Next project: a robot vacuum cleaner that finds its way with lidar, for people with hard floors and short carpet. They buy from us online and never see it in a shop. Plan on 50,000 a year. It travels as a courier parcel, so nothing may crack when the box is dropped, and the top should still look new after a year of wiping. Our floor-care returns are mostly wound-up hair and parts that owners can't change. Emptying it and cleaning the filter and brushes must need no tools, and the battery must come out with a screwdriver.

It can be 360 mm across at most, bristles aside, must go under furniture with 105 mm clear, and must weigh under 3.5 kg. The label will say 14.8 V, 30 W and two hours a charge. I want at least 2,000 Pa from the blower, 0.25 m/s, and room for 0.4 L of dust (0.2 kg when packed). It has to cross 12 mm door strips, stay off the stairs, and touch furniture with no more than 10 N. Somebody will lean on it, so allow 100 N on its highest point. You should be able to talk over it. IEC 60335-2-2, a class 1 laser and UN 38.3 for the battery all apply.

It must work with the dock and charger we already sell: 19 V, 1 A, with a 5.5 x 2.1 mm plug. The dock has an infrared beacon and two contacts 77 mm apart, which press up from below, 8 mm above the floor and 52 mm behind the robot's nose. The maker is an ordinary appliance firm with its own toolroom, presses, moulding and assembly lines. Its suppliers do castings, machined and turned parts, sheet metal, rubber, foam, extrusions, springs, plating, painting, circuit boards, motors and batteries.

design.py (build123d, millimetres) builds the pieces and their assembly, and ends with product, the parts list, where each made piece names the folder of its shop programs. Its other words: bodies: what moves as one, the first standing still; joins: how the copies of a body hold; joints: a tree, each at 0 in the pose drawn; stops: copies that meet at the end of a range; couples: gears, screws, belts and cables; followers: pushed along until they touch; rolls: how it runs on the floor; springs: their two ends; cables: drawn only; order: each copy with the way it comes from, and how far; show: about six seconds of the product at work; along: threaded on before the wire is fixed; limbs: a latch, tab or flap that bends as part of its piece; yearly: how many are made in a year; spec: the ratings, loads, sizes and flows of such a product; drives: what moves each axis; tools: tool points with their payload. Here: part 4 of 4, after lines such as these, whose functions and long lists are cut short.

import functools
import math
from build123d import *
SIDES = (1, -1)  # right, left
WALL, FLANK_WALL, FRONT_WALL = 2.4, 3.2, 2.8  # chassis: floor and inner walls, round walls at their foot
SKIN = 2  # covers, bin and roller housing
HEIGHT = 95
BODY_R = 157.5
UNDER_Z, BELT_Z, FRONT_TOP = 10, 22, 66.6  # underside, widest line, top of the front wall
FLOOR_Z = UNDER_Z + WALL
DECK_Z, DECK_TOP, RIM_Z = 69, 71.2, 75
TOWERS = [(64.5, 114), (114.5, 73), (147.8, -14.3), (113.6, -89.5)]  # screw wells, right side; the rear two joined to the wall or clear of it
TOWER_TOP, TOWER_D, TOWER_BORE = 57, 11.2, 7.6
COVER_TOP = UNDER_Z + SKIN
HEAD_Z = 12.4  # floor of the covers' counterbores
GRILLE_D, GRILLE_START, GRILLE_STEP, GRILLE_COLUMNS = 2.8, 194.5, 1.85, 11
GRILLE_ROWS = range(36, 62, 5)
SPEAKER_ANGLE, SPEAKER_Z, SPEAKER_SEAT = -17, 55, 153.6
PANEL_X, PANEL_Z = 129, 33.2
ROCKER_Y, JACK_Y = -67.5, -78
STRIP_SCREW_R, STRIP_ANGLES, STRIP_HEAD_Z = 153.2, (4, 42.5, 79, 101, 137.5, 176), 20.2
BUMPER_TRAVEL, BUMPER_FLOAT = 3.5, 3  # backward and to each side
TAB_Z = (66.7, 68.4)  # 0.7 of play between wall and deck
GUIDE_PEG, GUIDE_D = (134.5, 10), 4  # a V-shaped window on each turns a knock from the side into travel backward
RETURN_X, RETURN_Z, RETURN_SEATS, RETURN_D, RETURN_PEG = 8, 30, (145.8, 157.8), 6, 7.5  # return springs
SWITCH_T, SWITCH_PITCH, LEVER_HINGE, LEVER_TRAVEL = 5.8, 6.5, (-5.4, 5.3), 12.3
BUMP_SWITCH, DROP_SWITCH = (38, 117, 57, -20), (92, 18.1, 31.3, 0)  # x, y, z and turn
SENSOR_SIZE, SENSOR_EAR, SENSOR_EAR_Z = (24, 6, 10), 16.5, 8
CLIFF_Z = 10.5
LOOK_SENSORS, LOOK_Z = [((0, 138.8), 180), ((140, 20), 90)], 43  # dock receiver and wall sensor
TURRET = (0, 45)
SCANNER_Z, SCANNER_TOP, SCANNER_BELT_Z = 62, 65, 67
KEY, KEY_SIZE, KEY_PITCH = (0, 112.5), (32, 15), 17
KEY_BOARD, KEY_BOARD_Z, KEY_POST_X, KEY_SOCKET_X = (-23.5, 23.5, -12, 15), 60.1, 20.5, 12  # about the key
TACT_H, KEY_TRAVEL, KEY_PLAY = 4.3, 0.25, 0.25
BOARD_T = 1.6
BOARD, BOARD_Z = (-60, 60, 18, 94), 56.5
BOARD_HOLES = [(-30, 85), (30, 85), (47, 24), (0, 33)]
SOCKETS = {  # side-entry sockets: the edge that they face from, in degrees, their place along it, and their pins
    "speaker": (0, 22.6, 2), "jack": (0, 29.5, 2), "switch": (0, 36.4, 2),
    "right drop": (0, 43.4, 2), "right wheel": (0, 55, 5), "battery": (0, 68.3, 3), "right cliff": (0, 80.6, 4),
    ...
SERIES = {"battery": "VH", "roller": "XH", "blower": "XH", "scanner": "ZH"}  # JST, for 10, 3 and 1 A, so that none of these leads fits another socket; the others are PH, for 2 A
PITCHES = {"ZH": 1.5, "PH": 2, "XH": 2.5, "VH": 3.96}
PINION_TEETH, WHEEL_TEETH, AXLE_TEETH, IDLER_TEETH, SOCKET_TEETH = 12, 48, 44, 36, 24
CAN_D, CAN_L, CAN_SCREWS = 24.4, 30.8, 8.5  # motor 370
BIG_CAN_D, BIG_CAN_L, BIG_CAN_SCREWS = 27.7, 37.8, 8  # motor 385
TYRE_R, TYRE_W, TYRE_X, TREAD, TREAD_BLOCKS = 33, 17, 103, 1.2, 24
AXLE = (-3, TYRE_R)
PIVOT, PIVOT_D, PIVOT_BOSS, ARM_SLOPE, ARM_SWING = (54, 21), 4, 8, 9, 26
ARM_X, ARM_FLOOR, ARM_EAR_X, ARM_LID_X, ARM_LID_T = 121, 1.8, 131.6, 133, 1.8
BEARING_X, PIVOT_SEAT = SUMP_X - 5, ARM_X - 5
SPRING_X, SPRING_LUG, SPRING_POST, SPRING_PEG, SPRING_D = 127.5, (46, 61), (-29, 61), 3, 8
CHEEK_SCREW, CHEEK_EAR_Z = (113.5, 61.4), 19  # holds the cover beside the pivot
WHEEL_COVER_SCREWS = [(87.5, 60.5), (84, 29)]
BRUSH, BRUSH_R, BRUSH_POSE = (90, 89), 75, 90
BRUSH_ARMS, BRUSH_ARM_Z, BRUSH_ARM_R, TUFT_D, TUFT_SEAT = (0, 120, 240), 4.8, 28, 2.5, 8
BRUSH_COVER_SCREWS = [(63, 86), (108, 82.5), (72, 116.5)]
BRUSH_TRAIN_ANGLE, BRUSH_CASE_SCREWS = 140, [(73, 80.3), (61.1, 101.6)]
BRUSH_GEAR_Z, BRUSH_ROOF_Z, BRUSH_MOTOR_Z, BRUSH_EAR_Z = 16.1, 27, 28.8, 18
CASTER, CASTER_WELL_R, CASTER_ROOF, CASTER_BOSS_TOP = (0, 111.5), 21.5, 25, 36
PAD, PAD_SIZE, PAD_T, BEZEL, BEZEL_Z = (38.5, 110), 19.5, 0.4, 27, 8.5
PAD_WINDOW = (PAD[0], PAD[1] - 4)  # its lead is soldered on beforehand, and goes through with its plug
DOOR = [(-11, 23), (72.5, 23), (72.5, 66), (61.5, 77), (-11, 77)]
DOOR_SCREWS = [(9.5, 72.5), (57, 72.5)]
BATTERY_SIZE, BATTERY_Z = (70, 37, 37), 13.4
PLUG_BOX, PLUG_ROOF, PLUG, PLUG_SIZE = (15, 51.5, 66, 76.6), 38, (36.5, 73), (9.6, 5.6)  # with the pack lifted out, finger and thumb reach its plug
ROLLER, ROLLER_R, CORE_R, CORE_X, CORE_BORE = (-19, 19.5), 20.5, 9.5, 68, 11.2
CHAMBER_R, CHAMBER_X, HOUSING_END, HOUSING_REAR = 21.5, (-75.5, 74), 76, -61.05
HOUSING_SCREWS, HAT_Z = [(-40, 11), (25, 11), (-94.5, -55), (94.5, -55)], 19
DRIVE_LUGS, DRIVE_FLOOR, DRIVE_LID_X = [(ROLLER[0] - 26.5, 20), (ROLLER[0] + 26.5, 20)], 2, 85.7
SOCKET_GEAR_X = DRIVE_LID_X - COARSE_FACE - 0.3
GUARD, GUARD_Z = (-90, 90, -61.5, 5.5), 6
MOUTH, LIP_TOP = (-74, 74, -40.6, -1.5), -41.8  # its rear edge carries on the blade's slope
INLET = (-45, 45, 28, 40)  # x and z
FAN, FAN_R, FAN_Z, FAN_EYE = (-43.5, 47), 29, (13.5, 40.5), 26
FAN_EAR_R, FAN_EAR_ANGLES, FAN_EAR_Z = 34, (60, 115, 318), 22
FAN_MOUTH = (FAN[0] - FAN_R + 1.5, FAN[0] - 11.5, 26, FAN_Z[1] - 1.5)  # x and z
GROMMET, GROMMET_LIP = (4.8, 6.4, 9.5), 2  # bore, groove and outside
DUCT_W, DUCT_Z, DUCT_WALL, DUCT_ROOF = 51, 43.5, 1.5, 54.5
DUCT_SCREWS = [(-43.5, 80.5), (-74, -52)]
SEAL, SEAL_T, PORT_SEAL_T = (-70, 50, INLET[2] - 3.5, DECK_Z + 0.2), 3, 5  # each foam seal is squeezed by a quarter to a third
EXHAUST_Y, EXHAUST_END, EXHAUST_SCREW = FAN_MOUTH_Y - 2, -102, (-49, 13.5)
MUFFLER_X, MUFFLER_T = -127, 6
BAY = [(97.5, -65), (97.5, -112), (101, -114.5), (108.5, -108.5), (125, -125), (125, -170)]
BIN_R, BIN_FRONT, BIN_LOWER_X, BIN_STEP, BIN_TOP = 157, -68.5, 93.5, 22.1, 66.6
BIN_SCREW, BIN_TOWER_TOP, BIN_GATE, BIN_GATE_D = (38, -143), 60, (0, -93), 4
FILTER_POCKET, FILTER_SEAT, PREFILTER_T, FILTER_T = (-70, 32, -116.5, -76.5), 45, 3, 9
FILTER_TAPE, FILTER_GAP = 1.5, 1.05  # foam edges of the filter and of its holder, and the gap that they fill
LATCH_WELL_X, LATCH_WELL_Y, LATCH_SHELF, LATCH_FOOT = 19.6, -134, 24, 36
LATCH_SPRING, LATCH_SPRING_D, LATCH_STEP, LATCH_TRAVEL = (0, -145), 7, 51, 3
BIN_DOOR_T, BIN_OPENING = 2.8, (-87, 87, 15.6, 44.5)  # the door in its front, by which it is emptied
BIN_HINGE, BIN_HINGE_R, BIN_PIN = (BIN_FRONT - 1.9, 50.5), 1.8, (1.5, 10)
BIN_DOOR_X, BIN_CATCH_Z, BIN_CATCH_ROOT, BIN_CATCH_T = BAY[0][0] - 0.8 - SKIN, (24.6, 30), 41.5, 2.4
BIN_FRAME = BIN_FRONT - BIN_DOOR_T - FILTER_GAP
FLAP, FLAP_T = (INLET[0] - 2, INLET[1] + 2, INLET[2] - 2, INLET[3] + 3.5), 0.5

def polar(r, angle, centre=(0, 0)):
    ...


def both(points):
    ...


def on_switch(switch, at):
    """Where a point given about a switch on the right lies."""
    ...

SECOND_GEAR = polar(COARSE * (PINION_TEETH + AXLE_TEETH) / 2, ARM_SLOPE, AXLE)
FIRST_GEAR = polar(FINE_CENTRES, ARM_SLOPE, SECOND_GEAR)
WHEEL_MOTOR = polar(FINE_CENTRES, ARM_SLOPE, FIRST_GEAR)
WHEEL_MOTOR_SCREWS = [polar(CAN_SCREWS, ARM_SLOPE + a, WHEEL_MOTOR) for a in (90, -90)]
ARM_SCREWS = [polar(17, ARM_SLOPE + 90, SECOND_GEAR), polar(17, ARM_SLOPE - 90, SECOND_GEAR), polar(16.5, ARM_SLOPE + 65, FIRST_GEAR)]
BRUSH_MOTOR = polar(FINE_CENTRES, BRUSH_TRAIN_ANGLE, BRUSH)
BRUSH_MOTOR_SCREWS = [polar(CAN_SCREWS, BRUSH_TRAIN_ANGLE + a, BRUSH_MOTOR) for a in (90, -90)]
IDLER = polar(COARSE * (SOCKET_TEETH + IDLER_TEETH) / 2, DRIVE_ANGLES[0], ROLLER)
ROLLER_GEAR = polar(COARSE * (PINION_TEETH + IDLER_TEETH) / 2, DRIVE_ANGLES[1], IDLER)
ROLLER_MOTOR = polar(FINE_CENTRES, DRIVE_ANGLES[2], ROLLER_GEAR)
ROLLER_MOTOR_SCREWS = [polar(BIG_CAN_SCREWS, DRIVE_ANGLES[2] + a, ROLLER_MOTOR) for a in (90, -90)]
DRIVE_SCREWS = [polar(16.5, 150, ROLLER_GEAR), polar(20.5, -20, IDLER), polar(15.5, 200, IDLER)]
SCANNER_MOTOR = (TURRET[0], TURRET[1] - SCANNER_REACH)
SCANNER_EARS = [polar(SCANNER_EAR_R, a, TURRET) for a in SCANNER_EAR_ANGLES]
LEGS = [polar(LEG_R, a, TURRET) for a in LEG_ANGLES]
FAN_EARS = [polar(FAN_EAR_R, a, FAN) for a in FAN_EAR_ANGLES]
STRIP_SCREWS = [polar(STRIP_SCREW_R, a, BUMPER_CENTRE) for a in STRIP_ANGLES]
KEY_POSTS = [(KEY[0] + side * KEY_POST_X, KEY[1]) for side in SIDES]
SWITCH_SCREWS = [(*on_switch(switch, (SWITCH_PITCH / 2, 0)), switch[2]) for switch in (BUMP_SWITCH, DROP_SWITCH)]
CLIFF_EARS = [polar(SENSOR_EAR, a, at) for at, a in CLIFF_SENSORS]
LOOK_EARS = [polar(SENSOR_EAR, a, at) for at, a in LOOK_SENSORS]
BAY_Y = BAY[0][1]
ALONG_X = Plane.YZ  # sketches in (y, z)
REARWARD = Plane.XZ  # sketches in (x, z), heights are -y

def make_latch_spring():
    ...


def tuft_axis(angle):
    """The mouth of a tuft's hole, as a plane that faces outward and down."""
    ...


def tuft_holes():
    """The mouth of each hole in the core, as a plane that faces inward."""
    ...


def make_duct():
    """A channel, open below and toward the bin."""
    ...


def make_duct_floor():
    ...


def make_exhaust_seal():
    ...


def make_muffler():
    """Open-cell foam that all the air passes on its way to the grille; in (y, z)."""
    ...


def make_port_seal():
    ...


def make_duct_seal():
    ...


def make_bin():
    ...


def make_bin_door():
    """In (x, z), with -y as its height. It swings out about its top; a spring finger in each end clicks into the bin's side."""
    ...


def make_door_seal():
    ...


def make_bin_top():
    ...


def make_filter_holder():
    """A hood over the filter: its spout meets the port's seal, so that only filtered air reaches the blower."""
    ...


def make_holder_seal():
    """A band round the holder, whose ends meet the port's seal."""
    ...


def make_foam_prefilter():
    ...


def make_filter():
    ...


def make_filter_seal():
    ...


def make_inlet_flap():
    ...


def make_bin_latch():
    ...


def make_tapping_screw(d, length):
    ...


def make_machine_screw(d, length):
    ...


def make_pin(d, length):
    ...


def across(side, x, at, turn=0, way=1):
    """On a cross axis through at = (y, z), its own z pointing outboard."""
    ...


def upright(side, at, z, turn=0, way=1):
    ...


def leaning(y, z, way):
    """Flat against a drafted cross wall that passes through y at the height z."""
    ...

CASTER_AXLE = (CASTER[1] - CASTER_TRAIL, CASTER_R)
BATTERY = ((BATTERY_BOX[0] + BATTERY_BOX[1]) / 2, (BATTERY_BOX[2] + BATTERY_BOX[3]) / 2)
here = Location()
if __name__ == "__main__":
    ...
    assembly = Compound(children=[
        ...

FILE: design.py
        leaning(EXHAUST_Y + SEAL_T, FAN_MOUTH[2] - 1, 1) * make_exhaust_seal(),  # Exhaust seal-1
        Location(ALONG_X.offset(MUFFLER_X)) * make_muffler(),  # Muffler foam-1
        here * make_duct(),  # Duct-1
        here * make_duct_floor(),  # Duct floor-1
        leaning(BAY_Y + WALL + SEAL_T, FLOOR_Z, 1) * make_duct_seal(),  # Duct seal-1
        leaning(BAY_Y, BELT_Z, -1) * make_port_seal(),  # Port seal-1
        here * make_bin(),  # Bin-1
        here * make_bin_top(),  # Bin top-1
        here * make_filter_holder(),  # Filter holder-1
        here * make_holder_seal(),  # Holder seal-1
        Pos(0, 0, FILTER_SEAT) * make_foam_prefilter(),  # Foam prefilter-1

        Pos(0, 0, FILTER_SEAT + PREFILTER_T) * make_filter(),  # HEPA filter-1
        Pos(0, 0, FILTER_SEAT + PREFILTER_T) * make_filter_seal(),  # Filter seal-1
        Location(REARWARD) * make_bin_door(),  # Bin door-1
        Location(REARWARD.offset(-BIN_FRAME - FILTER_TAPE)) * make_door_seal(),  # Door seal-1
        *[across(side, BAY[0][0] - 0.5, BIN_HINGE, 0, -1) * make_pin(*BIN_PIN) for side in SIDES],  # Door pin
        Location(REARWARD.offset(BIN_DOOR_T - BIN_FRONT)) * make_inlet_flap(),  # Inlet flap-1
        here * make_bin_latch(),  # Bin latch-1
        Pos(*LATCH_SPRING, LATCH_SHELF) * make_latch_spring(),  # Latch spring-1
        *[upright(1, at, TOWER_TOP - SKIN, 0, -1) * make_tapping_screw(2.9, 9.5) for at in both(TOWERS)],  # Shell screw
        *[across(side, TYRE_X + 3, AXLE, 0, -1) * make_tapping_screw(2.9, 13) for side in SIDES],  # Wheel screw
        *[upright(1, at, HEAD_Z, 0, -1) * make_tapping_screw(2.6, 8) for at in both(WHEEL_COVER_SCREWS) + both(BRUSH_COVER_SCREWS) + DOOR_SCREWS],  # Cover screw
        *[Pos(*at, HAT_Z + 1.8) * make_tapping_screw(2.6, 8) for at in HOUSING_SCREWS],  # Housing screw
        *[across(1, HOUSING_END + DRIVE_FLOOR, at) * make_tapping_screw(2.6, 8) for at in DRIVE_LUGS],  # Drive screw
        *[Pos(*at, FAN_EAR_Z + SKIN + GROMMET_LIP + 0.5) * make_tapping_screw(2.2, 9.5) for at in FAN_EARS],  # Blower screw
        *[Pos(*at, DUCT_Z + DUCT_WALL) * make_tapping_screw(2.6, 8) for at in DUCT_SCREWS],  # Duct screw
        Pos(*EXHAUST_SCREW, FAN_MOUTH[2]) * make_tapping_screw(2.6, 8),  # Exhaust screw-1
        *[Pos(*at, BOARD_Z + BOARD_T) * make_tapping_screw(2.2, 6.5) for at in BOARD_HOLES],  # Board screw
        *[across(side, ARM_LID_X, at) * make_tapping_screw(2.2, 6.5) for side in SIDES for at in ARM_SCREWS],  # Lid screw
        *[across(1, DRIVE_LID_X + SKIN, at) * make_tapping_screw(2.2, 6.5) for at in DRIVE_SCREWS],  # Lid screw
        *[Pos(*at, BRUSH_EAR_Z + 1.6) * make_tapping_screw(2.2, 6.5) for at in both(BRUSH_CASE_SCREWS)],  # Case screw
        *[Pos(*at, z + SENSOR_SIZE[2] - 0.4) * make_tapping_screw(2.2, 6.5) for ears, z in ((CLIFF_EARS, CLIFF_Z), (LOOK_EARS, LOOK_Z)) for at in ears],  # Sensor screw
        *[upright(1, at, STRIP_HEAD_Z, 0, -1) * make_tapping_screw(2.2, 6.5) for at in STRIP_SCREWS],  # Strip screw
        *[upright(1, at, SCANNER_TOP - SKIN, 0, -1) * make_tapping_screw(2.2, 6.5) for at in SCANNER_EARS],  # Scanner screw
        *[upright(1, at, KEY_BOARD_Z, 0, -1) * make_tapping_screw(2.2, 6.5) for at in KEY_POSTS],  # Key board screw
        *[upright(1, at, BIN_TOWER_TOP - SKIN, 0, -1) * make_tapping_screw(2.2, 6.5) for at in both([BIN_SCREW])],  # Bin screw
        *[upright(1, at, DECK_Z, 0, -1) * make_tapping_screw(2.2, 9.5) for at in LEGS],  # Turret screw
        *[Pos(*at, CHEEK_EAR_Z + SKIN) * make_tapping_screw(2.2, 6.5) for at in both([CHEEK_SCREW])],  # Cheek screw
        *[Pos(side * x, y, z + SWITCH_T) * make_tapping_screw(2, 10) for x, y, z in SWITCH_SCREWS for side in SIDES],  # Switch screw
        *[across(side, ARM_X + ARM_FLOOR, at) * make_machine_screw(2, 4) for side in SIDES for at in WHEEL_MOTOR_SCREWS],  # Motor screw
        *[upright(1, at, BRUSH_ROOF_Z, 0, -1) * make_machine_screw(2, 4) for at in both(BRUSH_MOTOR_SCREWS)],  # Motor screw
        *[across(1, HOUSING_END + DRIVE_FLOOR, at) * make_machine_screw(2.5, 5) for at in ROLLER_MOTOR_SCREWS],  # Roller motor screw
    ])


# The product

X, Y, Z = [1, 0, 0], [0, 1, 0], [0, 0, 1]
BELOW, BEHIND = [0, 0, -1], [0, -1, 0]
HANDS = [(1, 1, "right"), (2, -1, "left")]  # copy number, side, name
BLACK, GREY, WHITE = "#2a2a2c plastic", "#3c3c3f plastic", "#e8e6e0 plastic"


def made(name, material, finish, **more):
    return {name: {"folder": name.lower().replace(" ", "_"), "material": material, "finish": finish, **more}}


def bought(name, what, material, finish, grams, **more):
    return {name: {"bought": what, "material": material, "finish": finish, "grams": grams, **more}}


def standard(size, *names, **more):
    return {name: {"bought": size, **more} for name in names}


def copies(name, first, count=1):
    return [f"{name}-{first + k}" for k in range(count)]


def one(*names):
    return [f"{name}-1" for name in names]


def front_threads(spread, d, pitch):
    return [{"male": False, "d": d, "pitch": pitch, "from": [side * spread, 0, 0], "to": [side * spread, 0, -3.6]} for side in SIDES]


def put(what, way=None, travel=40):
    return {"put": [what] if isinstance(what, str) else what, **({"from": way, "travel": travel} if way else {})}


def hinge(name, on, at, axis, **more):
    return {"name": name, "type": "hinge", "on": on, "moves": name, "at": list(at), "axis": axis, **more}


def gearing(follows, drive, teeth, other, follower, driver):
    return {"follows": follows, "drive": drive, "ratio": -other / teeth, "between": [follower, driver]}


WHEEL_MOTOR_NAME = "brushed DC motor 370 with knurled shaft and Hall encoder, 12 V 4 W, 6500 rpm, stall 0.018 N m at 1.2 A"
BRUSH_MOTOR_NAME = "brushed DC motor 370 with short knurled shaft, 12 V 2 W, 8000 rpm, stall 0.012 N m at 0.9 A"
ROLLER_MOTOR_NAME = "brushed DC motor 385 with short knurled shaft, 12 V 8 W, 9500 rpm, stall 0.05 N m at 4.3 A"
SCANNER_NAME = "laser triangulation scanner, 5 V 1.5 W, 0.15 to 6 m, class 1, with motor and belt"
BLOWER_NAME = "brushless motor with centrifugal blower and driver, 14.4 V 20 W, 2700 Pa, 17000 rpm"
SOCKET_BEARING_NAME = "sealed thin-section ball bearing 6701-2RS, 12 x 18 x 4"
KEY_NAME = "click key PTS645, 6 mm square, 12 V 50 mA"
FILTER_NAME = "pleated HEPA filter 100 x 38 x 9 with a foam edge"
SWITCH_NAME = "snap-action limit switch D2F with hinge lever, 30 V 1 A"

PIECES = {
    **made("Chassis", "PC-ABS V0", GREY),  # flame-retardant, as is the door: they enclose the lithium pack
    **made("Upper shell", "PC-ABS", GREY),
    **made("Glass tape", "foam", "black foam"),
    **made("Turret collar", "ABS", BLACK),
    **made("Turret cover", "ABS", BLACK),
    **made("Turret cap", "aluminium 5052-H32", "grey anodised aluminium"),
    **made("Twin key", "PC", BLACK),
    **made("Key board", "FR4", "green"),
    **made("Main board", "FR4", "green"),
    **made("Bumper", "PC-ABS", GREY),
    **made("Bumper window", "PC", "#0b0b0d plastic"),
    **made("Bumper strip", "ABS", GREY),
    **made("Bumper spring", "stainless steel 304", "stainless steel"),
    **made("Charging pad", "steel DC01", "nickel", set=True),
    **made("Battery pad", "foam", "black foam"),
    **made("Battery door", "PC-ABS V0", GREY),
    **made("Right arm", "PA6-GF30", BLACK, set=True),
    **made("Left arm", "PA6-GF30", BLACK, set=True),
    **made("Right arm lid", "PA6-GF30", BLACK),
    **made("Left arm lid", "PA6-GF30", BLACK),
    **made("Right wheel cover", "ABS", GREY),
    **made("Left wheel cover", "ABS", GREY),
    **made("Arm spring", "spring steel", "blackened steel"),
    **made("Wheel", "ABS", BLACK),
    **made("Tyre", "TPE", "#9b9b9b rubber"),
    **made("Axle gear", "acetal (POM)", WHITE),
    **made("Second gear", "PA6", WHITE),
    **made("First gear", "acetal (POM)", WHITE),
    **made("Lower brush gear", "PA6", WHITE),
    **made("Motor pinion", "PA6", WHITE),
    **made("Right brush cover", "ABS", GREY, set=True),
    **made("Left brush cover", "ABS", GREY, set=True),
    **made("Right brush case", "ABS", BLACK),
    **made("Left brush case", "ABS", BLACK),
    **made("Brush gear", "acetal (POM)", WHITE),
    **made("Side brush", "PA6", BLACK),
    **made("Caster fork", "acetal (POM)", BLACK),
    **made("Caster stem", "cold-heading steel C10C", "zinc steel"),
    **made("Caster roller", "PA6", GREY),
    **made("Roller housing", "ABS", BLACK),
    **made("Drive case", "PA6-GF30", BLACK),
    **made("Drive lid", "PA6-GF30", BLACK),
    **made("Roller gear", "PA6", WHITE),
    **made("Roller pinion", "acetal (POM)", WHITE),
    **made("Idler gear", "acetal (POM)", WHITE),
    **made("Socket gear", "PA6", WHITE),
    **made("Roller core", "ABS", GREY),
    **made("Drive end", "ABS", GREY),
    **made("Idle end", "ABS", GREY),
    **made("Bearing cap", "acetal (POM)", BLACK),
    **made("Roller guard", "ABS", GREY, set=True),
    **made("Guard blade", "TPE", "#3a3a3a rubber"),
    **made("Guard wire", "stainless steel 304", "stainless steel"),
    **made("Guard latch", "acetal (POM)", "#c4c4c4 plastic"),
    **made("Blower seal", "foam", "black foam"),
    **made("Duct", "ABS", BLACK),
    **made("Duct floor", "ABS", BLACK),
    **made("Duct seal", "foam", "black foam"),
    **made("Exhaust duct", "ABS", BLACK),
    **made("Exhaust floor", "ABS", BLACK),
    **made("Exhaust seal", "foam", "black foam"),
    **made("Muffler foam", "foam", "grey foam"),  # open-cell polyurethane, 20 pores an inch
    **made("Port seal", "foam", "black foam"),  # soft EPDM, 5 kPa at a quarter's squeeze (0.02 MPa): about 8 N on the bin
    **made("Bin", "PC", "#404046 plastic"),
    **made("Bin top", "PC", "#404046 plastic"),
    **made("Bin door", "PC", "#404046 plastic"),
    **made("Filter holder", "ABS", GREY),
    **made("Foam prefilter", "foam", "grey foam"),
    **made("Inlet flap", "rubber NBR", "grey rubber"),
    **made("Bin latch", "acetal (POM)", GREY),
    **made("Latch spring", "stainless steel 304", "stainless steel"),
    **bought("Top glass", "tempered glass 294 x 3, cut to shape, black on its back", "glass", "#070707 paint", 441),
    **bought("Key switch", KEY_NAME, "pbt", "black plastic", 0.2),
    **bought("Key plunger", KEY_NAME, "pbt", "black plastic", 0.05),
    **bought("Scanner base", SCANNER_NAME, "ABS", "black plastic", 95),
    **bought("Scanner head", SCANNER_NAME, "ABS", "#1a1a1c plastic", 70),
    **bought("Scanner pulley", SCANNER_NAME, "brass", "brass", 1.2),
    **bought("Scanner belt", "round drive belt 1.5 mm, endless, 185 long", "rubber", "black rubber", 0.4, flexible=True),
    **bought("Microswitch", SWITCH_NAME, "pbt", "black plastic", 0.5),
    **bought("Microswitch lever", SWITCH_NAME, "stainless steel 301", "stainless steel", 0.1),
    **bought("Cliff sensor", "infrared reflex sensor module, 3.3 V 20 mA, looking down", "PC", "#17171a plastic", 2),
    **bought("Infrared sensor", "infrared reflex and beacon sensor module, 3.3 V 20 mA, looking sideways", "PC", "#17171a plastic", 2),
    **bought("Power switch", "snap-in mini rocker switch KCD11, 15 x 10.5, 1-pole, 3 A, with lead and PH plug", "pa66", "black plastic", 1.9),
    **bought("Charging socket", "snap-in DC panel socket 5.5 x 2.1 for a hole of 8.2, 24 V 2 A, with lead and PH plug", "pbt", "black plastic", 2.5),
    **bought("Speaker", "voice loudspeaker, 20 mm round, 8 ohm 0.5 W", "zinc steel", "zinc steel", 2.5),
    **bought("Battery", "lithium-ion battery pack 4S1P, 14.8 V 2600 mAh, with protection board and thermistor", "PVC", "#2a6fc0 plastic", 200),
    **bought("Battery connector", "latching 3-way wire connector, snap-in socket with its plug, 8 A", "pa66", "black plastic", 1.5),
    **bought("Wheel motor", WHEEL_MOTOR_NAME, "steel", "zinc steel", 54, threads=front_threads(CAN_SCREWS, 2, 0.4)),
    **bought("Wheel rotor", WHEEL_MOTOR_NAME, "steel", "steel", 3),
    **bought("Brush motor", BRUSH_MOTOR_NAME, "steel", "zinc steel", 50, threads=front_threads(CAN_SCREWS, 2, 0.4)),
    **bought("Brush rotor", BRUSH_MOTOR_NAME, "steel", "steel", 1),
    **bought("Roller motor", ROLLER_MOTOR_NAME, "steel", "zinc steel", 76, threads=front_threads(BIG_CAN_SCREWS, 2.5, 0.45)),
    **bought("Roller rotor", ROLLER_MOTOR_NAME, "steel", "steel", 1.5),
    **bought("Blower", BLOWER_NAME, "PBT-GF30", "black plastic", 110),
    **bought("Impeller", BLOWER_NAME, "PBT-GF30", WHITE, 25),
    **bought("Pivot pin", "knurled steel pin 4 x 36", "steel", "steel", 3.5),
    **bought("Upper brush pin", "steel pin 2 x 12, knurled at one end", "steel", "steel", 0.3),
    **bought("Lower brush pin", "steel pin 2 x 10, knurled at one end", "steel", "steel", 0.25),
    **bought("Roller pin", "knurled steel pin 3 x 12", "steel", "steel", 0.65),
    **bought("Bronze bush", "oil-impregnated bronze sleeve 6 x 8 x 4", "sintered bronze", "bronze", 0.6),
    **bought("Bristle tuft", "tuft of nylon bristles 0.2 x 55", "nylon bristles", "#252525 plastic", 0.4, flexible=True),
    **bought("Roller tuft", "tuft of nylon bristles 0.15 x 28, doubled round a wire staple", "nylon bristles", "#1c1c1c plastic", 0.04, flexible=True),
    **bought("Socket bearing inner ring", SOCKET_BEARING_NAME, "steel", "steel", 1.3),
    **bought("Socket bearing outer ring", SOCKET_BEARING_NAME, "steel", "steel", 1.8),
    **bought("HEPA filter", FILTER_NAME, "paper", "white", 9),
    **bought("Filter seal", FILTER_NAME, "foam", "black foam", 0.3),
    **bought("Holder seal", "self-adhesive foam tape 3 x 1.5", "foam", "black foam", 0.2),
    **bought("Door seal", "self-adhesive foam tape 3 x 1.5, soft", "foam", "black foam", 0.2),
    **bought("Door pin", "steel pin 1.5 x 10, knurled at one end", "steel", "steel", 0.14),
    **bought("Blower grommet", "rubber grommet 4.8 x 6.4 x 9.5 for a wall of 2, 40 Shore A", "rubber", "black rubber", 0.3),
    **standard("ISO2338 3x28", "Caster pin"),
    **standard("BEARING 688", "Axle bearing inner ring", "Axle bearing outer ring"),
    **standard("BEARING 683", "Roller bearing inner ring", "Roller bearing outer ring"),
    **standard("BEARING 684", "Stub bearing inner ring", "Stub bearing outer ring"),
    **standard("ISO2338 2x18", "Second gear pin"),
    **standard("ISO2338 2x12", "Long gear pin"),
    **standard("ISO2338 2x10", "Short gear pin"),
    **standard("ISO7089 M2.5", "Blower washer"),
    **standard("DIN6799 3.2", "Caster clip"),
    **standard("TAPPING 2.9x9.5", "Shell screw", finish="blackened steel"),
    **standard("TAPPING 2.9x13", "Wheel screw", finish="blackened steel"),
    **standard("TAPPING 2.6x8", "Cover screw", "Housing screw", "Drive screw", "Duct screw", "Exhaust screw", finish="blackened steel"),
    **standard("TAPPING 2x10", "Switch screw"),
    **standard("TAPPING 2.2x6.5", "Lid screw", "Case screw", "Sensor screw", "Strip screw", "Scanner screw", "Key board screw", "Bin screw", "Board screw", "Cheek screw", finish="blackened steel"),
    **standard("TAPPING 2.2x9.5", "Turret screw", "Blower screw"),
    **standard("ISO7045 M2x4", "Motor screw"),
    **standard("ISO7045 M2.5x5", "Roller motor screw"),
}

ROLLER_TUFTS = copies("Roller tuft", 1, len(tuft_holes()))
BODIES = {
    "frame": ["Chassis-1"],
    "bumper": one("Bumper", "Bumper window", "Bumper strip") + copies("Strip screw", 1, 6),
    "caster swivel": one("Caster fork", "Caster stem", "Caster clip", "Caster pin"),
    "caster roller": one("Caster roller"),
    "roller": one("Roller core", "Drive end", "Idle end", "Roller pin", "Roller bearing inner ring", "Socket gear", "Socket bearing inner ring", "Stub bearing inner ring") + ROLLER_TUFTS,
    "roller idler": one("Idler gear"),
    "roller gear": ["Roller gear-1"],
    "roller motor": one("Roller rotor", "Roller pinion"),
    "scanner": one("Scanner head"),
    "scanner motor": one("Scanner pulley"),
    "blower": one("Impeller"),
    "bin": one("Bin", "Bin top", "Filter holder", "Foam prefilter", "Holder seal", "HEPA filter", "Filter seal", "Door seal", "Latch spring") + copies("Bin screw", 1, 2),
    "bin door": one("Bin door", "Inlet flap") + copies("Door pin", 1, 2),
    "bin latch": one("Bin latch"),
    "keys": one("Twin key"),
}
CATCH_BEND = 4  # frees a barb of the bin's door
JOINTS = [
    # The twin key also rocks, and so works one switch at a time
    {"name": "keys", "type": "slide", "on": "frame", "moves": "keys", "at": [*KEY, DECK_TOP], "axis": BELOW, "range": [-KEY_PLAY, KEY_TRAVEL], "holds_by": "hand"},
    # The bumper also floats to each side, and yaws a little, which tells a left knock from a right one
    {"name": "bumper", "type": "slide", "on": "frame", "moves": "bumper", "at": [0, GUIDE_PEG[1], sum(TAB_Z) / 2], "axis": BEHIND, "range": [0, BUMPER_TRAVEL]},
    hinge("caster swivel", "frame", (*CASTER, CASTER_ROOF + 5), Z),
    hinge("caster roller", "caster swivel", (0, *CASTER_AXLE), X),
    hinge("roller", "frame", (0, *ROLLER), X),
    hinge("roller idler", "frame", (SOCKET_GEAR_X + 2, *IDLER), X),
    hinge("roller gear", "frame", (SOCKET_GEAR_X, *ROLLER_GEAR), X),
    hinge("roller motor", "frame", (HOUSING_END, *ROLLER_MOTOR), X),
    hinge("scanner", "frame", (*TURRET, 70), Z),
    hinge("scanner motor", "frame", (*SCANNER_MOTOR, SCANNER_Z), Z),
    hinge("blower", "frame", (*FAN, 22), Z),
    {"name": "bin", "type": "slide", "on": "frame", "moves": "bin", "at": [0, -90, BELT_Z], "axis": BEHIND, "range": [0, 100], "comes_out": True, "after": {"bin latch": LATCH_TRAVEL}, "holds_by": one("Bin latch", "Upper shell")},
    hinge("bin door", "bin", (0, *BIN_HINGE), X, range=[0, 90], after={"bin": 100, "right catch": CATCH_BEND, "left catch": CATCH_BEND}, holds_by=one("Bin door", "Bin")),
    {"name": "bin latch", "type": "slide", "on": "bin", "moves": "bin latch", "at": [*LATCH_SPRING, LATCH_FOOT + 8], "axis": BELOW, "range": [0, LATCH_TRAVEL]},
]
COUPLES = [
    gearing("roller idler", "roller", IDLER_TEETH, SOCKET_TEETH, "Idler gear-1", "Socket gear-1"),
    gearing("roller gear", "roller idler", PINION_TEETH, IDLER_TEETH, "Roller gear-1", "Idler gear-1"),
    gearing("roller motor", "roller gear", PINION_TEETH, WHEEL_TEETH, "Roller pinion-1", "Roller gear-1"),
    {"follows": "scanner motor", "drive": "scanner", "between": one("Scanner pulley", "Scanner head"), "belt": "Scanner belt-1"},
]
# Peaks are what the board's current limits leave at 0.9 a gear stage: roller 2 A and 8:1, wheels 1 A and 58.7:1, side brushes 0.3 A and 64:1
DRIVES = [
    {"joint": "roller", "by": one("Roller motor", "Roller rotor"), "rated": 0.05, "peak": 0.13, "speed": 6600},
    {"joint": "scanner", "by": one("Scanner base", "Scanner pulley"), "rated": 0.004, "peak": 0.02, "speed": 1800},
    {"joint": "blower", "by": one("Blower", "Impeller"), "rated": 0.008, "peak": 0.015, "speed": 102000},
]
STOPS = [
    *[{"joint": "bumper", "at": at, "between": one("Bumper", "Upper shell")} for at in (0, BUMPER_TRAVEL)],
    {"joint": "bin latch", "at": 0, "between": one("Bin latch", "Bin top")},
    {"joint": "bin latch", "at": LATCH_TRAVEL, "between": one("Bin latch", "Bin")},
]
SPRINGS = [{"copy": "Latch spring-1", "from": ["bin", [*LATCH_SPRING, LATCH_SHELF]], "to": ["bin latch", [*LATCH_SPRING, LATCH_STEP]]}]
FLAP_LIMB = {  # glued along its top, lifted by the air, and shut again when the blower stops
    "name": "flap",
    "of": "Inlet flap-1",
    "box": [[FLAP[0] - 1, FLAP[2] - 1, -1], [FLAP[1] + 1, INLET[3] + 0.5, FLAP_T + 1]],
    "at": [0, BIN_FRONT - BIN_DOOR_T - FLAP_T, INLET[3] + 0.5],
    "axis": [-1, 0, 0],
    "range": [0, 70],
}
CATCH_LIMBS = [
    {
        "name": f"{hand} catch",
        "of": "Bin door-1",
        "box": [[min(ends), BIN_STEP, -BIN_FRONT - 1], [max(ends), BIN_CATCH_ROOT, BIN_DOOR_T + 1 - BIN_FRONT]],
        "at": [side * (BIN_DOOR_X - BIN_CATCH_T / 2), BIN_FRONT - BIN_DOOR_T / 2, BIN_CATCH_ROOT],
        "axis": [0, side, 0],
        "range": [0, CATCH_BEND],
    }
    for _, side, hand in HANDS
    for ends in [(side * (BIN_DOOR_X - BIN_CATCH_T - 0.7), side * (BIN_DOOR_X + 2))]
]
AIR = {"of": "air", "in": [0, MOUTH[2] + 4, GUARD_Z + 1], "out": [*polar(BODY_R - 5, GRILLE_START + 5 * GRILLE_STEP), GRILLE_ROWS[2]], "open": {"flap": 70}}
JOINS = [
    [*one("Glass tape", "Upper shell"), "glue"],
    [*one("Top glass", "Glass tape"), "glue"],
    [*one("Turret cap", "Turret cover"), "glue"],
    [*one("Bumper window", "Bumper"), "glue"],
    [*one("Power switch", "Chassis"), "snap"],
    [*one("Charging socket", "Chassis"), "snap"],
    [*one("Battery connector", "Chassis"), "snap"],
    [*one("Speaker", "Chassis"), "glue"],
    [*one("Battery pad", "Battery door"), "glue"],
    [*one("Caster stem", "Caster fork"), "press"],
    [*one("Caster pin", "Caster fork"), "snap"],
    [*one("Roller pinion", "Roller rotor"), "press"],
    *[[f"{end}-1", "Roller core-1", "weld"] for end in ("Drive end", "Idle end")],
    *[[tuft, "Roller core-1", "press"] for tuft in ROLLER_TUFTS],  # a tufting machine drives each staple into its hole
    *[[screw, "Roller motor-1", "glue"] for screw in copies("Roller motor screw", 1, 2)],  # thread locker
    [*one("Roller pin", "Idle end"), "press"],
    [*one("Roller bearing inner ring", "Roller pin"), "press"],
    [*one("Roller bearing outer ring", "Bearing cap"), "press"],
    *[[f"{bearing} bearing inner ring-1", "Socket gear-1", "press"] for bearing in ("Socket", "Stub")],
    [*one("Socket bearing outer ring", "Drive case"), "press"],
    [*one("Stub bearing outer ring", "Drive lid"), "press"],
    [*one("Guard blade", "Roller guard"), "snap"],
    [*one("Duct", "Duct floor"), "weld"],
    [*one("Blower seal", "Blower"), "glue"],
    [*one("Duct seal", "Chassis"), "glue"],
    [*one("Port seal", "Chassis"), "glue"],
    [*one("Exhaust duct", "Exhaust floor"), "weld"],
    [*one("Exhaust seal", "Exhaust duct"), "glue"],
    *[[grommet, "Blower-1", "snap"] for grommet in copies("Blower grommet", 1, 3)],
    [*one("Inlet flap", "Bin door"), "glue"],
    [*one("Door seal", "Bin"), "glue"],
    *[[pin, "Bin door-1", "press"] for pin in copies("Door pin", 1, 2)],
    [*one("Bin top", "Bin"), "weld"],
    [*one("Filter holder", "Bin top"), "snap"],
    [*one("Holder seal", "Filter holder"), "glue"],
    *[[foam, "Filter holder-1", "press"] for foam in one("Filter seal", "Foam prefilter")],
]
FOLLOWERS, MODULES = [], []

for n, side, hand in HANDS:
    name = hand.capitalize()
    arm, lid, cover, brush_cover, brush_case = one(f"{name} arm", f"{name} arm lid", f"{name} wheel cover", f"{name} brush cover", f"{name} brush case")
    out, inward = [side, 0, 0], [-side, 0, 0]
    arm_pins, arm_screws, motor_screws = [f"Long gear pin-{n}", f"Second gear pin-{n}"], copies("Lid screw", 3 * n - 2, 3), copies("Motor screw", 2 * n - 1, 2)
    tufts = copies("Bristle tuft", 3 * n - 2, 3)
    lower, upper = f"Lower brush gear-{n}", f"First gear-{n + 2}"
    BODIES |= {
        f"{hand} arm": [arm, lid, f"Pivot pin-{n}", f"Wheel motor-{n}", f"Axle bearing outer ring-{n}", *arm_pins, *arm_screws, *motor_screws],
        f"{hand} wheel": [f"{piece}-{n}" for piece in ("Wheel", "Tyre", "Axle gear", "Axle bearing inner ring", "Wheel screw")],
        f"{hand} second gear": [f"Second gear-{n}"],
        f"{hand} first gear": [f"First gear-{n}"],
        f"{hand} wheel motor": [f"Wheel rotor-{n}", f"Motor pinion-{n}"],
        f"{hand} brush": [f"Side brush-{n}", f"Brush gear-{n}", *tufts],
        f"{hand} lower brush gear": [lower],
        f"{hand} upper brush gear": [upper],
        f"{hand} brush motor": [f"Brush rotor-{n}", f"Motor pinion-{n + 2}"],
        f"{hand} key": [f"Key plunger-{n}"],
        f"{hand} bump lever": [f"Microswitch lever-{n}"],
        f"{hand} drop lever": [f"Microswitch lever-{n + 2}"],
    }
    JOINTS += [
        hinge(f"{hand} arm", "frame", (side * 110, *PIVOT), X, range=[0, ARM_SWING], lifted=True),
        hinge(f"{hand} wheel", f"{hand} arm", (side * (BEARING_X + 2.5), *AXLE), X),
        hinge(f"{hand} second gear", f"{hand} arm", (side * SPRING_X, *SECOND_GEAR), X),
        hinge(f"{hand} first gear", f"{hand} arm", (side * (ARM_LID_X - 3), *FIRST_GEAR), X),
        hinge(f"{hand} wheel motor", f"{hand} arm", (side * ARM_X, *WHEEL_MOTOR), X),
        hinge(f"{hand} brush", "frame", (side * BRUSH[0], BRUSH[1], COVER_TOP), Z),
        hinge(f"{hand} lower brush gear", "frame", (side * BRUSH_MOTOR[0], BRUSH_MOTOR[1], BRUSH_GEAR_Z + 3), Z),
        hinge(f"{hand} upper brush gear", "frame", (side * BRUSH[0], BRUSH[1], BRUSH_GEAR_Z + 6), Z),
        hinge(f"{hand} brush motor", "frame", (side * BRUSH_MOTOR[0], BRUSH_MOTOR[1], BRUSH_MOTOR_Z), Z),
        {"name": f"{hand} key", "type": "slide", "on": "frame", "moves": f"{hand} key", "at": [side * KEY_PITCH / 2, KEY[1], KEY_BOARD_Z + TACT_H], "axis": BELOW, "range": [0, KEY_TRAVEL]},
        *[hinge(f"{hand} {job} lever", "frame", (*both([on_switch(at, LEVER_HINGE)])[n - 1], at[2] + SWITCH_T / 2), [0, 0, -side], range=[0, LEVER_TRAVEL]) for job, at in (("bump", BUMP_SWITCH), ("drop", DROP_SWITCH))],
    ]
    COUPLES += [
        gearing(f"{hand} second gear", f"{hand} wheel", PINION_TEETH, AXLE_TEETH, f"Second gear-{n}", f"Axle gear-{n}"),
        gearing(f"{hand} first gear", f"{hand} second gear", PINION_TEETH, WHEEL_TEETH, f"First gear-{n}", f"Second gear-{n}"),
        gearing(f"{hand} wheel motor", f"{hand} first gear", PINION_TEETH, WHEEL_TEETH, f"Motor pinion-{n}", f"First gear-{n}"),
        gearing(f"{hand} lower brush gear", f"{hand} brush", PINION_TEETH, WHEEL_TEETH, lower, f"Brush gear-{n}"),
        gearing(f"{hand} upper brush gear", f"{hand} lower brush gear", PINION_TEETH, WHEEL_TEETH, upper, lower),
        gearing(f"{hand} brush motor", f"{hand} upper brush gear", PINION_TEETH, WHEEL_TEETH, f"Motor pinion-{n + 2}", upper),
    ]
    DRIVES += [
        {"joint": f"{hand} wheel", "by": [f"Wheel motor-{n}", f"Wheel rotor-{n}"], "rated": 0.15, "peak": 0.6, "speed": 540},
        {"joint": f"{hand} brush", "by": [f"Brush motor-{n}", f"Brush rotor-{n}"], "rated": 0.06, "peak": 0.18, "speed": 720},
    ]
    STOPS += [{"joint": f"{hand} arm", "at": at, "between": [arm, stop]} for at, stop in ((0, "Chassis-1"), (ARM_SWING, "Upper shell-1"))]
    FOLLOWERS += [
        {"joint": f"{hand} key", "between": [f"Key plunger-{n}", "Twin key-1"], "toward": -1},
        {"joint": f"{hand} bump lever", "between": [f"Microswitch lever-{n}", "Bumper-1"], "toward": -1},
        {"joint": f"{hand} drop lever", "between": [f"Microswitch lever-{n + 2}", f"Wheel motor-{n}"], "toward": -1},
    ]
    SPRINGS += [
        {"copy": f"Arm spring-{n}", "from": ["frame", [side * SPRING_X, SPRING_POST[0] + SPRING_PEG / 2, SPRING_POST[1]]], "to": [f"{hand} arm", [side * SPRING_X, SPRING_LUG[0] - SPRING_PEG / 2, SPRING_LUG[1]]]},
        {"copy": f"Bumper spring-{n}", "from": ["frame", [side * RETURN_X, RETURN_SEATS[0], RETURN_Z]], "to": ["bumper", [side * RETURN_X, RETURN_SEATS[1], RETURN_Z]]},
    ]
    JOINS += [
        [f"Tyre-{n}", f"Wheel-{n}", "overmould"],
        [arm, f"Axle bearing outer ring-{n}", "stake"],
        [f"Axle bearing inner ring-{n}", f"Axle gear-{n}", "press"],
        [f"Motor pinion-{n}", f"Wheel rotor-{n}", "press"],
        [f"Motor pinion-{n + 2}", f"Brush rotor-{n}", "press"],
        [f"Pivot pin-{n}", arm, "press"],
        [f"Upper brush pin-{n}", brush_case, "press"],
        [f"Lower brush pin-{n}", brush_cover, "press"],
        [brush_cover, f"Bronze bush-{n}", "stake"],
        [f"Side brush-{n}", f"Brush gear-{n}", "snap"],
        *[[tuft, f"Side brush-{n}", "glue"] for tuft in tufts],
        *[[screw, f"Wheel motor-{n}", "glue"] for screw in motor_screws],  # thread locker
        *[[screw, f"Brush motor-{n}", "glue"] for screw in copies("Motor screw", 2 * n + 3, 2)],
        [f"Guard wire-{n}", "Roller guard-1", "glue"],
        ["Roller guard-1", f"Guard latch-{n}", "stake"],
        [f"Guard latch-{n}", "Chassis-1", "snap"],
        [f"Charging pad-{n}", "Chassis-1", "stake"],  # its tabs are folded over
        [f"Key switch-{n}", "Key board-1", "solder"],
    ]
    MODULES += [
        {"group": f"{hand} wheel", "steps": [put(f"Wheel-{n}"), put(f"Tyre-{n}", out)]},
        {"group": f"{hand} wheel module", "steps": [
            put(arm),
            put([f"Axle bearing outer ring-{n}", f"Axle bearing inner ring-{n}"], out),
            put([f"Wheel motor-{n}", f"Wheel rotor-{n}"], inward),
            put(motor_screws, out),
            put(arm_pins, out),
            *[put(f"{piece}-{n}", out) for piece in ("Motor pinion", "Axle gear", "Second gear", "First gear")],
            put(lid, out),
            put(arm_screws, out),
            put(f"@{hand} wheel", inward),
            put(f"Wheel screw-{n}", inward),
            put(cover, BELOW),
            put(f"Pivot pin-{n}", out, 50),
        ]},
        {"group": f"{hand} brush case", "steps": [
            put(brush_case),
            put([f"Brush motor-{n}", f"Brush rotor-{n}"], Z),
            put(copies("Motor screw", 2 * n + 3, 2), BELOW),
            put([f"Motor pinion-{n + 2}", f"Upper brush pin-{n}"], BELOW),
            put(upper, BELOW),
        ]},
        {"group": f"{hand} brush drive", "steps": [
            put(brush_cover),
            put([f"Lower brush pin-{n}", f"Bronze bush-{n}"], Z),
            put(f"Brush gear-{n}", Z),
            put(lower, Z),
            put(f"@{hand} brush case", Z),
            put(copies("Case screw", 2 * n - 1, 2), Z, 60),
        ]},
        {"group": f"{hand} brush", "steps": [put(f"Side brush-{n}"), *[put(tuft, list((upright(side, BRUSH, 0, BRUSH_POSE) * tuft_axis(a).location).z_axis.direction), 20) for tuft, a in zip(tufts, BRUSH_ARMS)]]},
    ]

ORDER = [
    *MODULES,
    {"group": "caster roller", "steps": [put("Caster roller-1"), put("Caster pin-1", X)]},
    {"group": "caster", "steps": [put("Caster fork-1"), put("Caster stem-1", BELOW), put("@caster roller", BELOW)]},
    {"group": "drive lid", "steps": [put("Drive lid-1"), put(one("Stub bearing outer ring", "Stub bearing inner ring"), [-1, 0, 0], 20)]},
    {"group": "roller drive", "steps": [
        put("Drive case-1"),
        put(one("Socket bearing outer ring", "Socket bearing inner ring"), X, 20),
        put(one("Roller motor", "Roller rotor"), [-1, 0, 0]),
        put(copies("Roller motor screw", 1, 2), X),
        put(["Roller pinion-1", *copies("Short gear pin", 1, 2)], X),
        *[put(piece, X) for piece in ("Roller gear-1", "Socket gear-1", "Idler gear-1", "@drive lid")],
        put(copies("Lid screw", 7, 3), X),
    ]},
    {"group": "roller unit", "steps": [put("Roller housing-1"), put("@roller drive", X, 70), put(copies("Drive screw", 1, 2), X)]},
    {"group": "bearing cap", "steps": [put("Bearing cap-1"), put(one("Roller bearing outer ring", "Roller bearing inner ring"), X, 20)]},
    {"group": "roller", "steps": [
        put("Roller core-1"),
        *[put(tuft, list(-mouth.z_dir), 8) for tuft, mouth in zip(ROLLER_TUFTS, tuft_holes())],
        put("Drive end-1", X),
        *[put(piece, [-1, 0, 0]) for piece in ("Idle end-1", "Roller pin-1", "@bearing cap")],
    ]},
    {"group": "guard", "steps": [put("Roller guard-1"), put(copies("Guard wire", 1, 2), BELOW), put("Guard blade-1", BELOW), put(copies("Guard latch", 1, 2), Z)]},
    {"group": "duct", "steps": [put("Duct floor-1"), put("Duct-1", Z)]},
    {"group": "exhaust", "steps": [put("Exhaust floor-1"), put("Exhaust duct-1", Z), put("Exhaust seal-1", Y, 20)]},
    {"group": "blower", "steps": [put(one("Blower", "Impeller")), put(copies("Blower grommet", 1, 3) + ["Blower seal-1"], Z)]},
    {"group": "bin door", "steps": [put("Bin door-1"), put("Inlet flap-1", BEHIND, 20)]},
    {"group": "door", "steps": [put("Battery door-1"), put("Battery pad-1", Z)]},
    {"group": "bumper", "steps": [put("Bumper-1"), put("Bumper window-1", Y, 170)]},
    {"group": "key board", "steps": [put("Key board-1"), put(copies("Key switch", 1, 2) + copies("Key plunger", 1, 2), Z)]},
    # The scanner comes complete, its endless belt stretched over the pulleys
    {"group": "scanner", "steps": [put(one("Scanner base", "Scanner head", "Scanner pulley")), {"put": ["Scanner belt-1"], "in_place": "wound"}]},
    {"group": "upper shell", "steps": [
        put("Upper shell-1"),
        *[put(piece, Z) for piece in one("Glass tape", "Top glass", "Turret collar", "Turret cover", "Turret cap")],
        put(copies("Turret screw", 1, 3), BELOW),
        put("@scanner", BELOW, 60),
        put(copies("Scanner screw", 1, 4), BELOW),
        put("Twin key-1", BELOW),
        put("@key board", BELOW),
        put(copies("Key board screw", 1, 2), BELOW),
    ]},
    {"group": "filter", "steps": [put("Filter holder-1"), put("Holder seal-1", BELOW), put(one("HEPA filter", "Filter seal"), BELOW), put("Foam prefilter-1", BELOW)]},
    {"group": "bin", "steps": [
        put("Bin-1"),
        *[put(piece, Z, 60) for piece in one("Latch spring", "Bin latch", "Bin top")],
        put(copies("Bin screw", 1, 2), BELOW, 70),
        put("Door seal-1", Y, 20),
        put("@bin door", Y, 20),
        *[put(f"Door pin-{n}", [side, 0, 0], 20) for n, side, _ in HANDS],
        put("@filter", Z),
    ]},
    put("Chassis-1"),
    put(copies("Charging pad", 1, 2), BELOW),
    put(copies("Cliff sensor", 1, 3), Z, 80),
    put(copies("Sensor screw", 1, 3), Z, 80),
    put(["@right wheel module"], BELOW, 80),
    put(["@left wheel module"], BELOW, 80),
    put(["@right brush drive"], BELOW, 80),
    put(["@left brush drive"], BELOW, 80),
    put(copies("Cover screw", 1, 10), BELOW),
    put(copies("Cheek screw", 1, 2), Z, 60),
    put(copies("Arm spring", 1, 2), Z),
    put("Battery connector-1", Z),
    put("@caster", BELOW),
    put("Caster clip-1", [-1, 0, 0], 10),
    put("Power switch-1", X),
    put("Charging socket-1", X),
    {"put": ["Speaker-1"], "path": [[-2.5, 0.8, 0], [0, 0, 40]]},
    {"put": ["Duct seal-1"], "path": [[0, 3, 0], [0, 0, 60]]},
    put("Port seal-1", BEHIND, 110),
    put("@roller unit", Z, 80),
    put(copies("Housing screw", 1, 4), Z, 80),
    put("@blower", Z, 80),
    put(copies("Blower washer", 1, 3), Z, 80),
    put(copies("Blower screw", 1, 3), Z, 80),
    put("@exhaust", Z, 60),
    put("Exhaust screw-1", Z, 60),
    put("Muffler foam-1", Z, 70),
    put("@duct", Z),
    put(copies("Duct screw", 1, 2), Z),
    *[put([f"Microswitch-{k}", f"Microswitch lever-{k}"], Z, 50) for k in (1, 2, 3, 4)],
    put(copies("Switch screw", 1, 4), Z, 50),
    put(copies("Infrared sensor", 1, 2), Z),
    put(copies("Sensor screw", 4, 2), Z),
    put("Main board-1", Z),
    put(copies("Board screw", 1, 4), Z),
    put(copies("Bumper spring", 1, 2), Y, 20),
    {"put": ["@bumper"], "path": [[0, 0, 2.4], [0, 4, 0], [0, 0, 70]]},  # lowered before the springs, pushed back on them, and dropped over its posts
    put("Bumper strip-1", BELOW),
    put(copies("Strip screw", 1, 6), BELOW),
    put("@bin", BEHIND, 110),  # on the line it goes in last, its latch ducking under the upper shell
    put("@upper shell", Z),
    put(copies("Shell screw", 1, 8), BELOW, 70),
    put("Battery-1", BELOW, 60),
    {"put": ["@door"], "turn": {"at": [0, DOOR[0][1], FLOOR_Z], "axis": X, "angle": -15}, "path": [[0, 4, -1], [0, 0, -30]]},
    put(copies("Cover screw", 11, 2), BELOW),
    {"put": ["@roller"], "path": [[-6.5, 0, 0], [0, 0, -60]]},
    {"put": ["@guard"], "turn": {"at": [0, GUARD[3], FLOOR_Z], "axis": X, "angle": 15}, "path": [[0, -4, -1], [0, 0, -40]]},
    put("@right brush", BELOW),
    put("@left brush", BELOW),
]


def socket(name):
    """The middle of a socket's mouth, at the main board's edge."""
    angle, along, _ = SOCKETS[name]
    return {0: (BOARD[1], along), 90: (along, BOARD[3]), 180: (BOARD[0], along), 270: (along, BOARD[2])}[angle]


def wires(points, first, d, colours, starts=None, moving=()):
    """Wires side by side along the points. first: their heading at the start; starts: their places across it; moving: the bodies of the last points."""
    headings = [first, *[(b - a).normalized() for a, b in zip(points, [*points[2:], points[-1]])]]
    sideways = [Vector(Z).cross(first) if abs(first.Z) < 1 else Vector(X)]
    for heading in headings[1:]:
        sideways.append((sideways[-1] - heading * sideways[-1].dot(heading)).normalized())
    bodies, colours = ["frame"] * (len(points) - len(moving)) + list(moving), colours.split()
    rounded = lambda vector: [round(v, 3) for v in vector]
    cables = []
    for k, colour in enumerate(colours):
        offsets = [d * (k - (len(colours) - 1) / 2)] * len(points)
        offsets[0] = starts[k] if starts else offsets[0]
        through = [[body, rounded(at + aside * off), rounded(to)] for body, at, to, aside, off in zip(bodies, points, headings, sideways, offsets)]
        cables.append({"d": d, "finish": f"{colour} rubber", "through": through})
    return cables


def lead(name, d, colours, way, side=1, pins=None, moving=()):
    """From the contacts in a socket of the main board along the given points, mirrored for the left side."""
    angle, _, count = SOCKETS[name]
    out, pitch = Vector(*polar(1, angle)), PITCHES[SERIES.get(name, "PH")]
    contacts = Vector(*socket(name), BOARD_Z + BOARD_T + 2.4) - out * 2 * pitch
    starts = [pitch * (pin - (count + 1) / 2) for pin in pins or range(1, count + 1)]
    return wires([contacts, *[Vector(side * x, y, z) for x, y, z in way]], out, d, colours, starts, moving)


TO_FLANK = [(78.2, 24.5, 61), (87, 18, 61), (91, 11.2, 61), (95, 0, 60), (95, -32, 54), (99, -49, 48)]
OVER_ARM = [(78, 80, 62), (94, 73, 63), (99, 66.6, 63), (108, 61, 64), (124, 55, 64), (137, 43, 62)]
PACK_LEAD = [(*PLUG, PLUG_ROOF - 13.4), (31, 72.5, 17.5), (25.5, 72, 24), (25.5, 72, 41), (21.5, 72, 47), (17.5, 72, 41), (17.5, 72, 28), (17.5, 70, 22), (17.5, BATTERY[1] + BATTERY_SIZE[1] / 2, 21)]

# Supply rails
#   BATT   14.8 V (12 to 16.8), 2.7 A at the rated torques and 6.5 A with every drive at its limit: battery, its 8 A connector, "battery" lead of 1 mm2, slow 8 A fuse
#   PACK   BATT through a 30 V MOSFET of 10 milliohm; the power switch on the "switch" lead carries only its gate's current
#   CHARGE 19 V 1 A: dock pads on the "pad" leads, or the socket on the "jack" lead. A MAX1873 holds the pack to 16.8 V and 0.6 A by itself, switched on or off, and wakes a flat one; the controller can stop it, through a MOSFET
#   LOGIC  CHARGE or PACK, through a diode each
#   +3V3   step-down converter on LOGIC, always on: controller, gyroscope, switches, key board
#   +5V    2 A step-down converter on LOGIC, which the controller switches off at rest and on a low pack: scanner, amplifier, and +3V3_RUN
#   +3V3_RUN 0.8 A regulator on +5V: navigation computer with Wi-Fi, encoders, infrared sensors
# Loads and inputs; each bridge chops its current by itself, and shuts down when hot or shorted
#   wheel motors, pulsed to 12 V, 1 A: a 3.6 A bridge each, "wheel" leads, which also carry the Hall encoders
#   roller motor, 2 A: a 3.6 A bridge, "roller" lead on a 3 A plug
#   side brush motors, 0.3 A: a 3.6 A bridge each, "brush" leads
#   blower, 1.4 A: its own driver; PACK, speed command and tacho on the "blower" lead
#   scanner: +5V, serial data to the navigation computer, and motor command on the "scanner" lead
#   cliff, wall and dock sensors: analogue inputs, "cliff" and "dock" leads
#   bumper and wheel-drop switches, keys: inputs with pull-ups, "bump", "drop" and "keys" leads
#   speaker: amplifier, "speaker" lead. There are no brakes and no stop button: the power switch cuts every drive.
# Every lead is made up beforehand with its plug. Those of scanner and keys are long enough to be plugged in with the upper shell standing beside the chassis.
CABLES = [
    *lead("battery", 1.8, "red black white", [(66, 68.5, 59.5), (71, 71.5, 54.5), (65, 74, 50), (50, 74, 50), (41.5, 73.5, 52), (*PLUG, PLUG_ROOF + 7.6)]),
    *wires([Vector(at) for at in PACK_LEAD], Vector(BELOW), 1.8, "red black white"),
    *lead("switch", 0.9, "red red", [(69, 33, 62), *[(x, y, z + 2) for x, y, z in TO_FLANK], (107, -59, 41), (112, ROCKER_Y, PANEL_Z + 2.5)]),
    *lead("jack", 1.3, "red black", [(70, 28, 59.5), *[(x, y, z - 2) for x, y, z in TO_FLANK], (104, -62, 36), (107, -74, 33), (115.5, JACK_Y, PANEL_Z)]),
    *lead("speaker", 0.9, "white black", [(70, 23.5, 61), *TO_FLANK, (122, -49, 53), (143.8, -44, SPEAKER_Z)]),
    *lead("roller", 1.4, "red black", [(36, 14.5, 60), (28, 13, 58), (23, 12, 53), (27, 11, 51), (33.2, 10.3, 55)]),
    *lead("blower", 1.1, "red black blue yellow", [(68, 29, 60), (74, 29, 53), (74.8, 29, 35), (72.7, 31, 24)], -1),
    *lead("scanner", 0.9, "red black green white", [(42, 12, 60), (52, 0, 59), (56, -14, 60), (44, -22, 60), (10, -26, 58), (-14, -30, 54), (-24, -39, 50), (-8, -44, 48), (10, -34, 50), (13, -20, 56), (7, -13.2, 57)], -1),
    *lead("keys", 0.8, "white yellow black green", [(-8, 100, 57.5), (-9, 104, 48), (-17, 108, 39), (-24, 119, 35), (-16, 129, 35), (4, 127, 39), (19, 120, 41), (17, 111, 47), (12, 120, 54), (KEY_SOCKET_X, 134, 56), (KEY_SOCKET_X, 135, 62), (KEY_SOCKET_X, KEY[1] + KEY_BOARD[3], KEY_BOARD_Z + BOARD_T + 1.5)]),
    *lead("dock", 0.9, "red black yellow", [(-20, 101, 57.5), (-13, 120, 52), (-7, 135.7, 49)]),
    *lead("front cliff", 0.9, "red black yellow", [(4, 101, 57.5), (7, 112, 46), (8, 126, 33), (6, 137, 28), (5, 138.8, CLIFF_Z + SENSOR_SIZE[2])]),
    *lead("right pad", 1.4, "red", [(23, 101, 57), (32, 104, 40), (PAD_WINDOW[0], PAD_WINDOW[1], 20), (*PAD_WINDOW, BEZEL_Z)], pins=(1,)),
    *lead("left pad", 1.4, "black", [(14, 101, 55), (4, 99, 44), (-24, 99, 44), (-36, 104, 34), (-PAD_WINDOW[0], PAD_WINDOW[1], 20), (-PAD_WINDOW[0], PAD_WINDOW[1], BEZEL_Z)], pins=(2,)),
    *lead("right cliff", 0.9, "red black green", [*[(x, y, z + 1.7) for x, y, z in OVER_ARM], (140.5, 33, 58), (140, 27, LOOK_Z + SENSOR_SIZE[2])], pins=(1, 2, 4)),
    *lead("right cliff", 0.9, "red black yellow", [*OVER_ARM, (140.5, 18, 61), (140.5, 4.5, 51), (140.5, 6, 35), (140, 14, CLIFF_Z + SENSOR_SIZE[2])], pins=(1, 2, 3)),
    *lead("left cliff", 0.9, "red black yellow", [*OVER_ARM, (140, 31, 44), (140, 26, CLIFF_Z + SENSOR_SIZE[2])], -1),
]
for n, side, hand in HANDS:
    CABLES += [
        *lead(f"{hand} wheel", 1, "red black blue yellow green", [(70, 55, 61), (78.2, 55, 61), (82.5, 56, 54), (82.3, 57, 36), (84, 53, 27.5), (87.8, 47.5, 32)], side, moving=[f"{hand} arm"] * 3),
        *lead(f"{hand} drop", 0.9, "green black", [(70, 43, 60.5), (78.2, 43, 60.5), (82.5, 37, 57), (84, 24, 53), (90, 15.5, 46), (92, 14.8, 35)], side),
        *lead(f"{hand} bump", 0.9, "green black", [(36, 103, 60), (*on_switch(BUMP_SWITCH, (0, -5)), 60)], side),
        *lead(f"{hand} brush", 1.1, "red black", [(51, 102, 62), (61, 105, 63), (70.5, 104.5, 62)], side),
    ]

product = {
    "name": "Robot vacuum cleaner with laser scanner",
    "yearly": 50000,
    "pieces": PIECES,
    "bodies": BODIES,
    "joins": JOINS,
    "joints": JOINTS,
    "couples": COUPLES,
    "followers": FOLLOWERS,
    "stops": STOPS,
    "springs": SPRINGS,
    "limbs": [FLAP_LIMB, *CATCH_LIMBS],
    "drives": DRIVES,
    "tools": [{"on": "Bin-1", "at": [0, -105, 30], "payload_kg": 0.2}],  # a full bin
    "rolls": {"along": Y, "wheels": [["right wheel", "Tyre-1"], ["left wheel", "Tyre-2"], ["caster roller", "Caster roller-1"]]},
    "cables": CABLES,
    "order": ORDER,
    "show": [  # the roller's bristles flick the dirt backward, up the blade and the ramp
        {"move": {"flap": 60, "scanner": 720, "blower": 1440, "roller": -720, "right brush": 360, "left brush": -360}, "seconds": 1.2, "steady": True},
        {"move": {"roll": 350, "scanner": 2520, "blower": 5040, "roller": -2520, "right brush": 1440, "left brush": -1440}, "seconds": 2.6, "steady": True},
        {"move": {"bumper": BUMPER_TRAVEL, "scanner": 2700, "roller": -2700, "right brush": 1560, "left brush": -1560}, "seconds": 0.3, "steady": True},
        {"move": {"roll": 200, "bumper": 0, "scanner": 3600, "blower": 7200, "roller": -3600, "right brush": 2160, "left brush": -2160}, "seconds": 1.6, "steady": True},
    ],
    "spec": {"size": [320, 320, HEIGHT], "grams": 3100, "volts": 14.8, "watts": 30, "run_hours": 2, "flows": [AIR]},
}
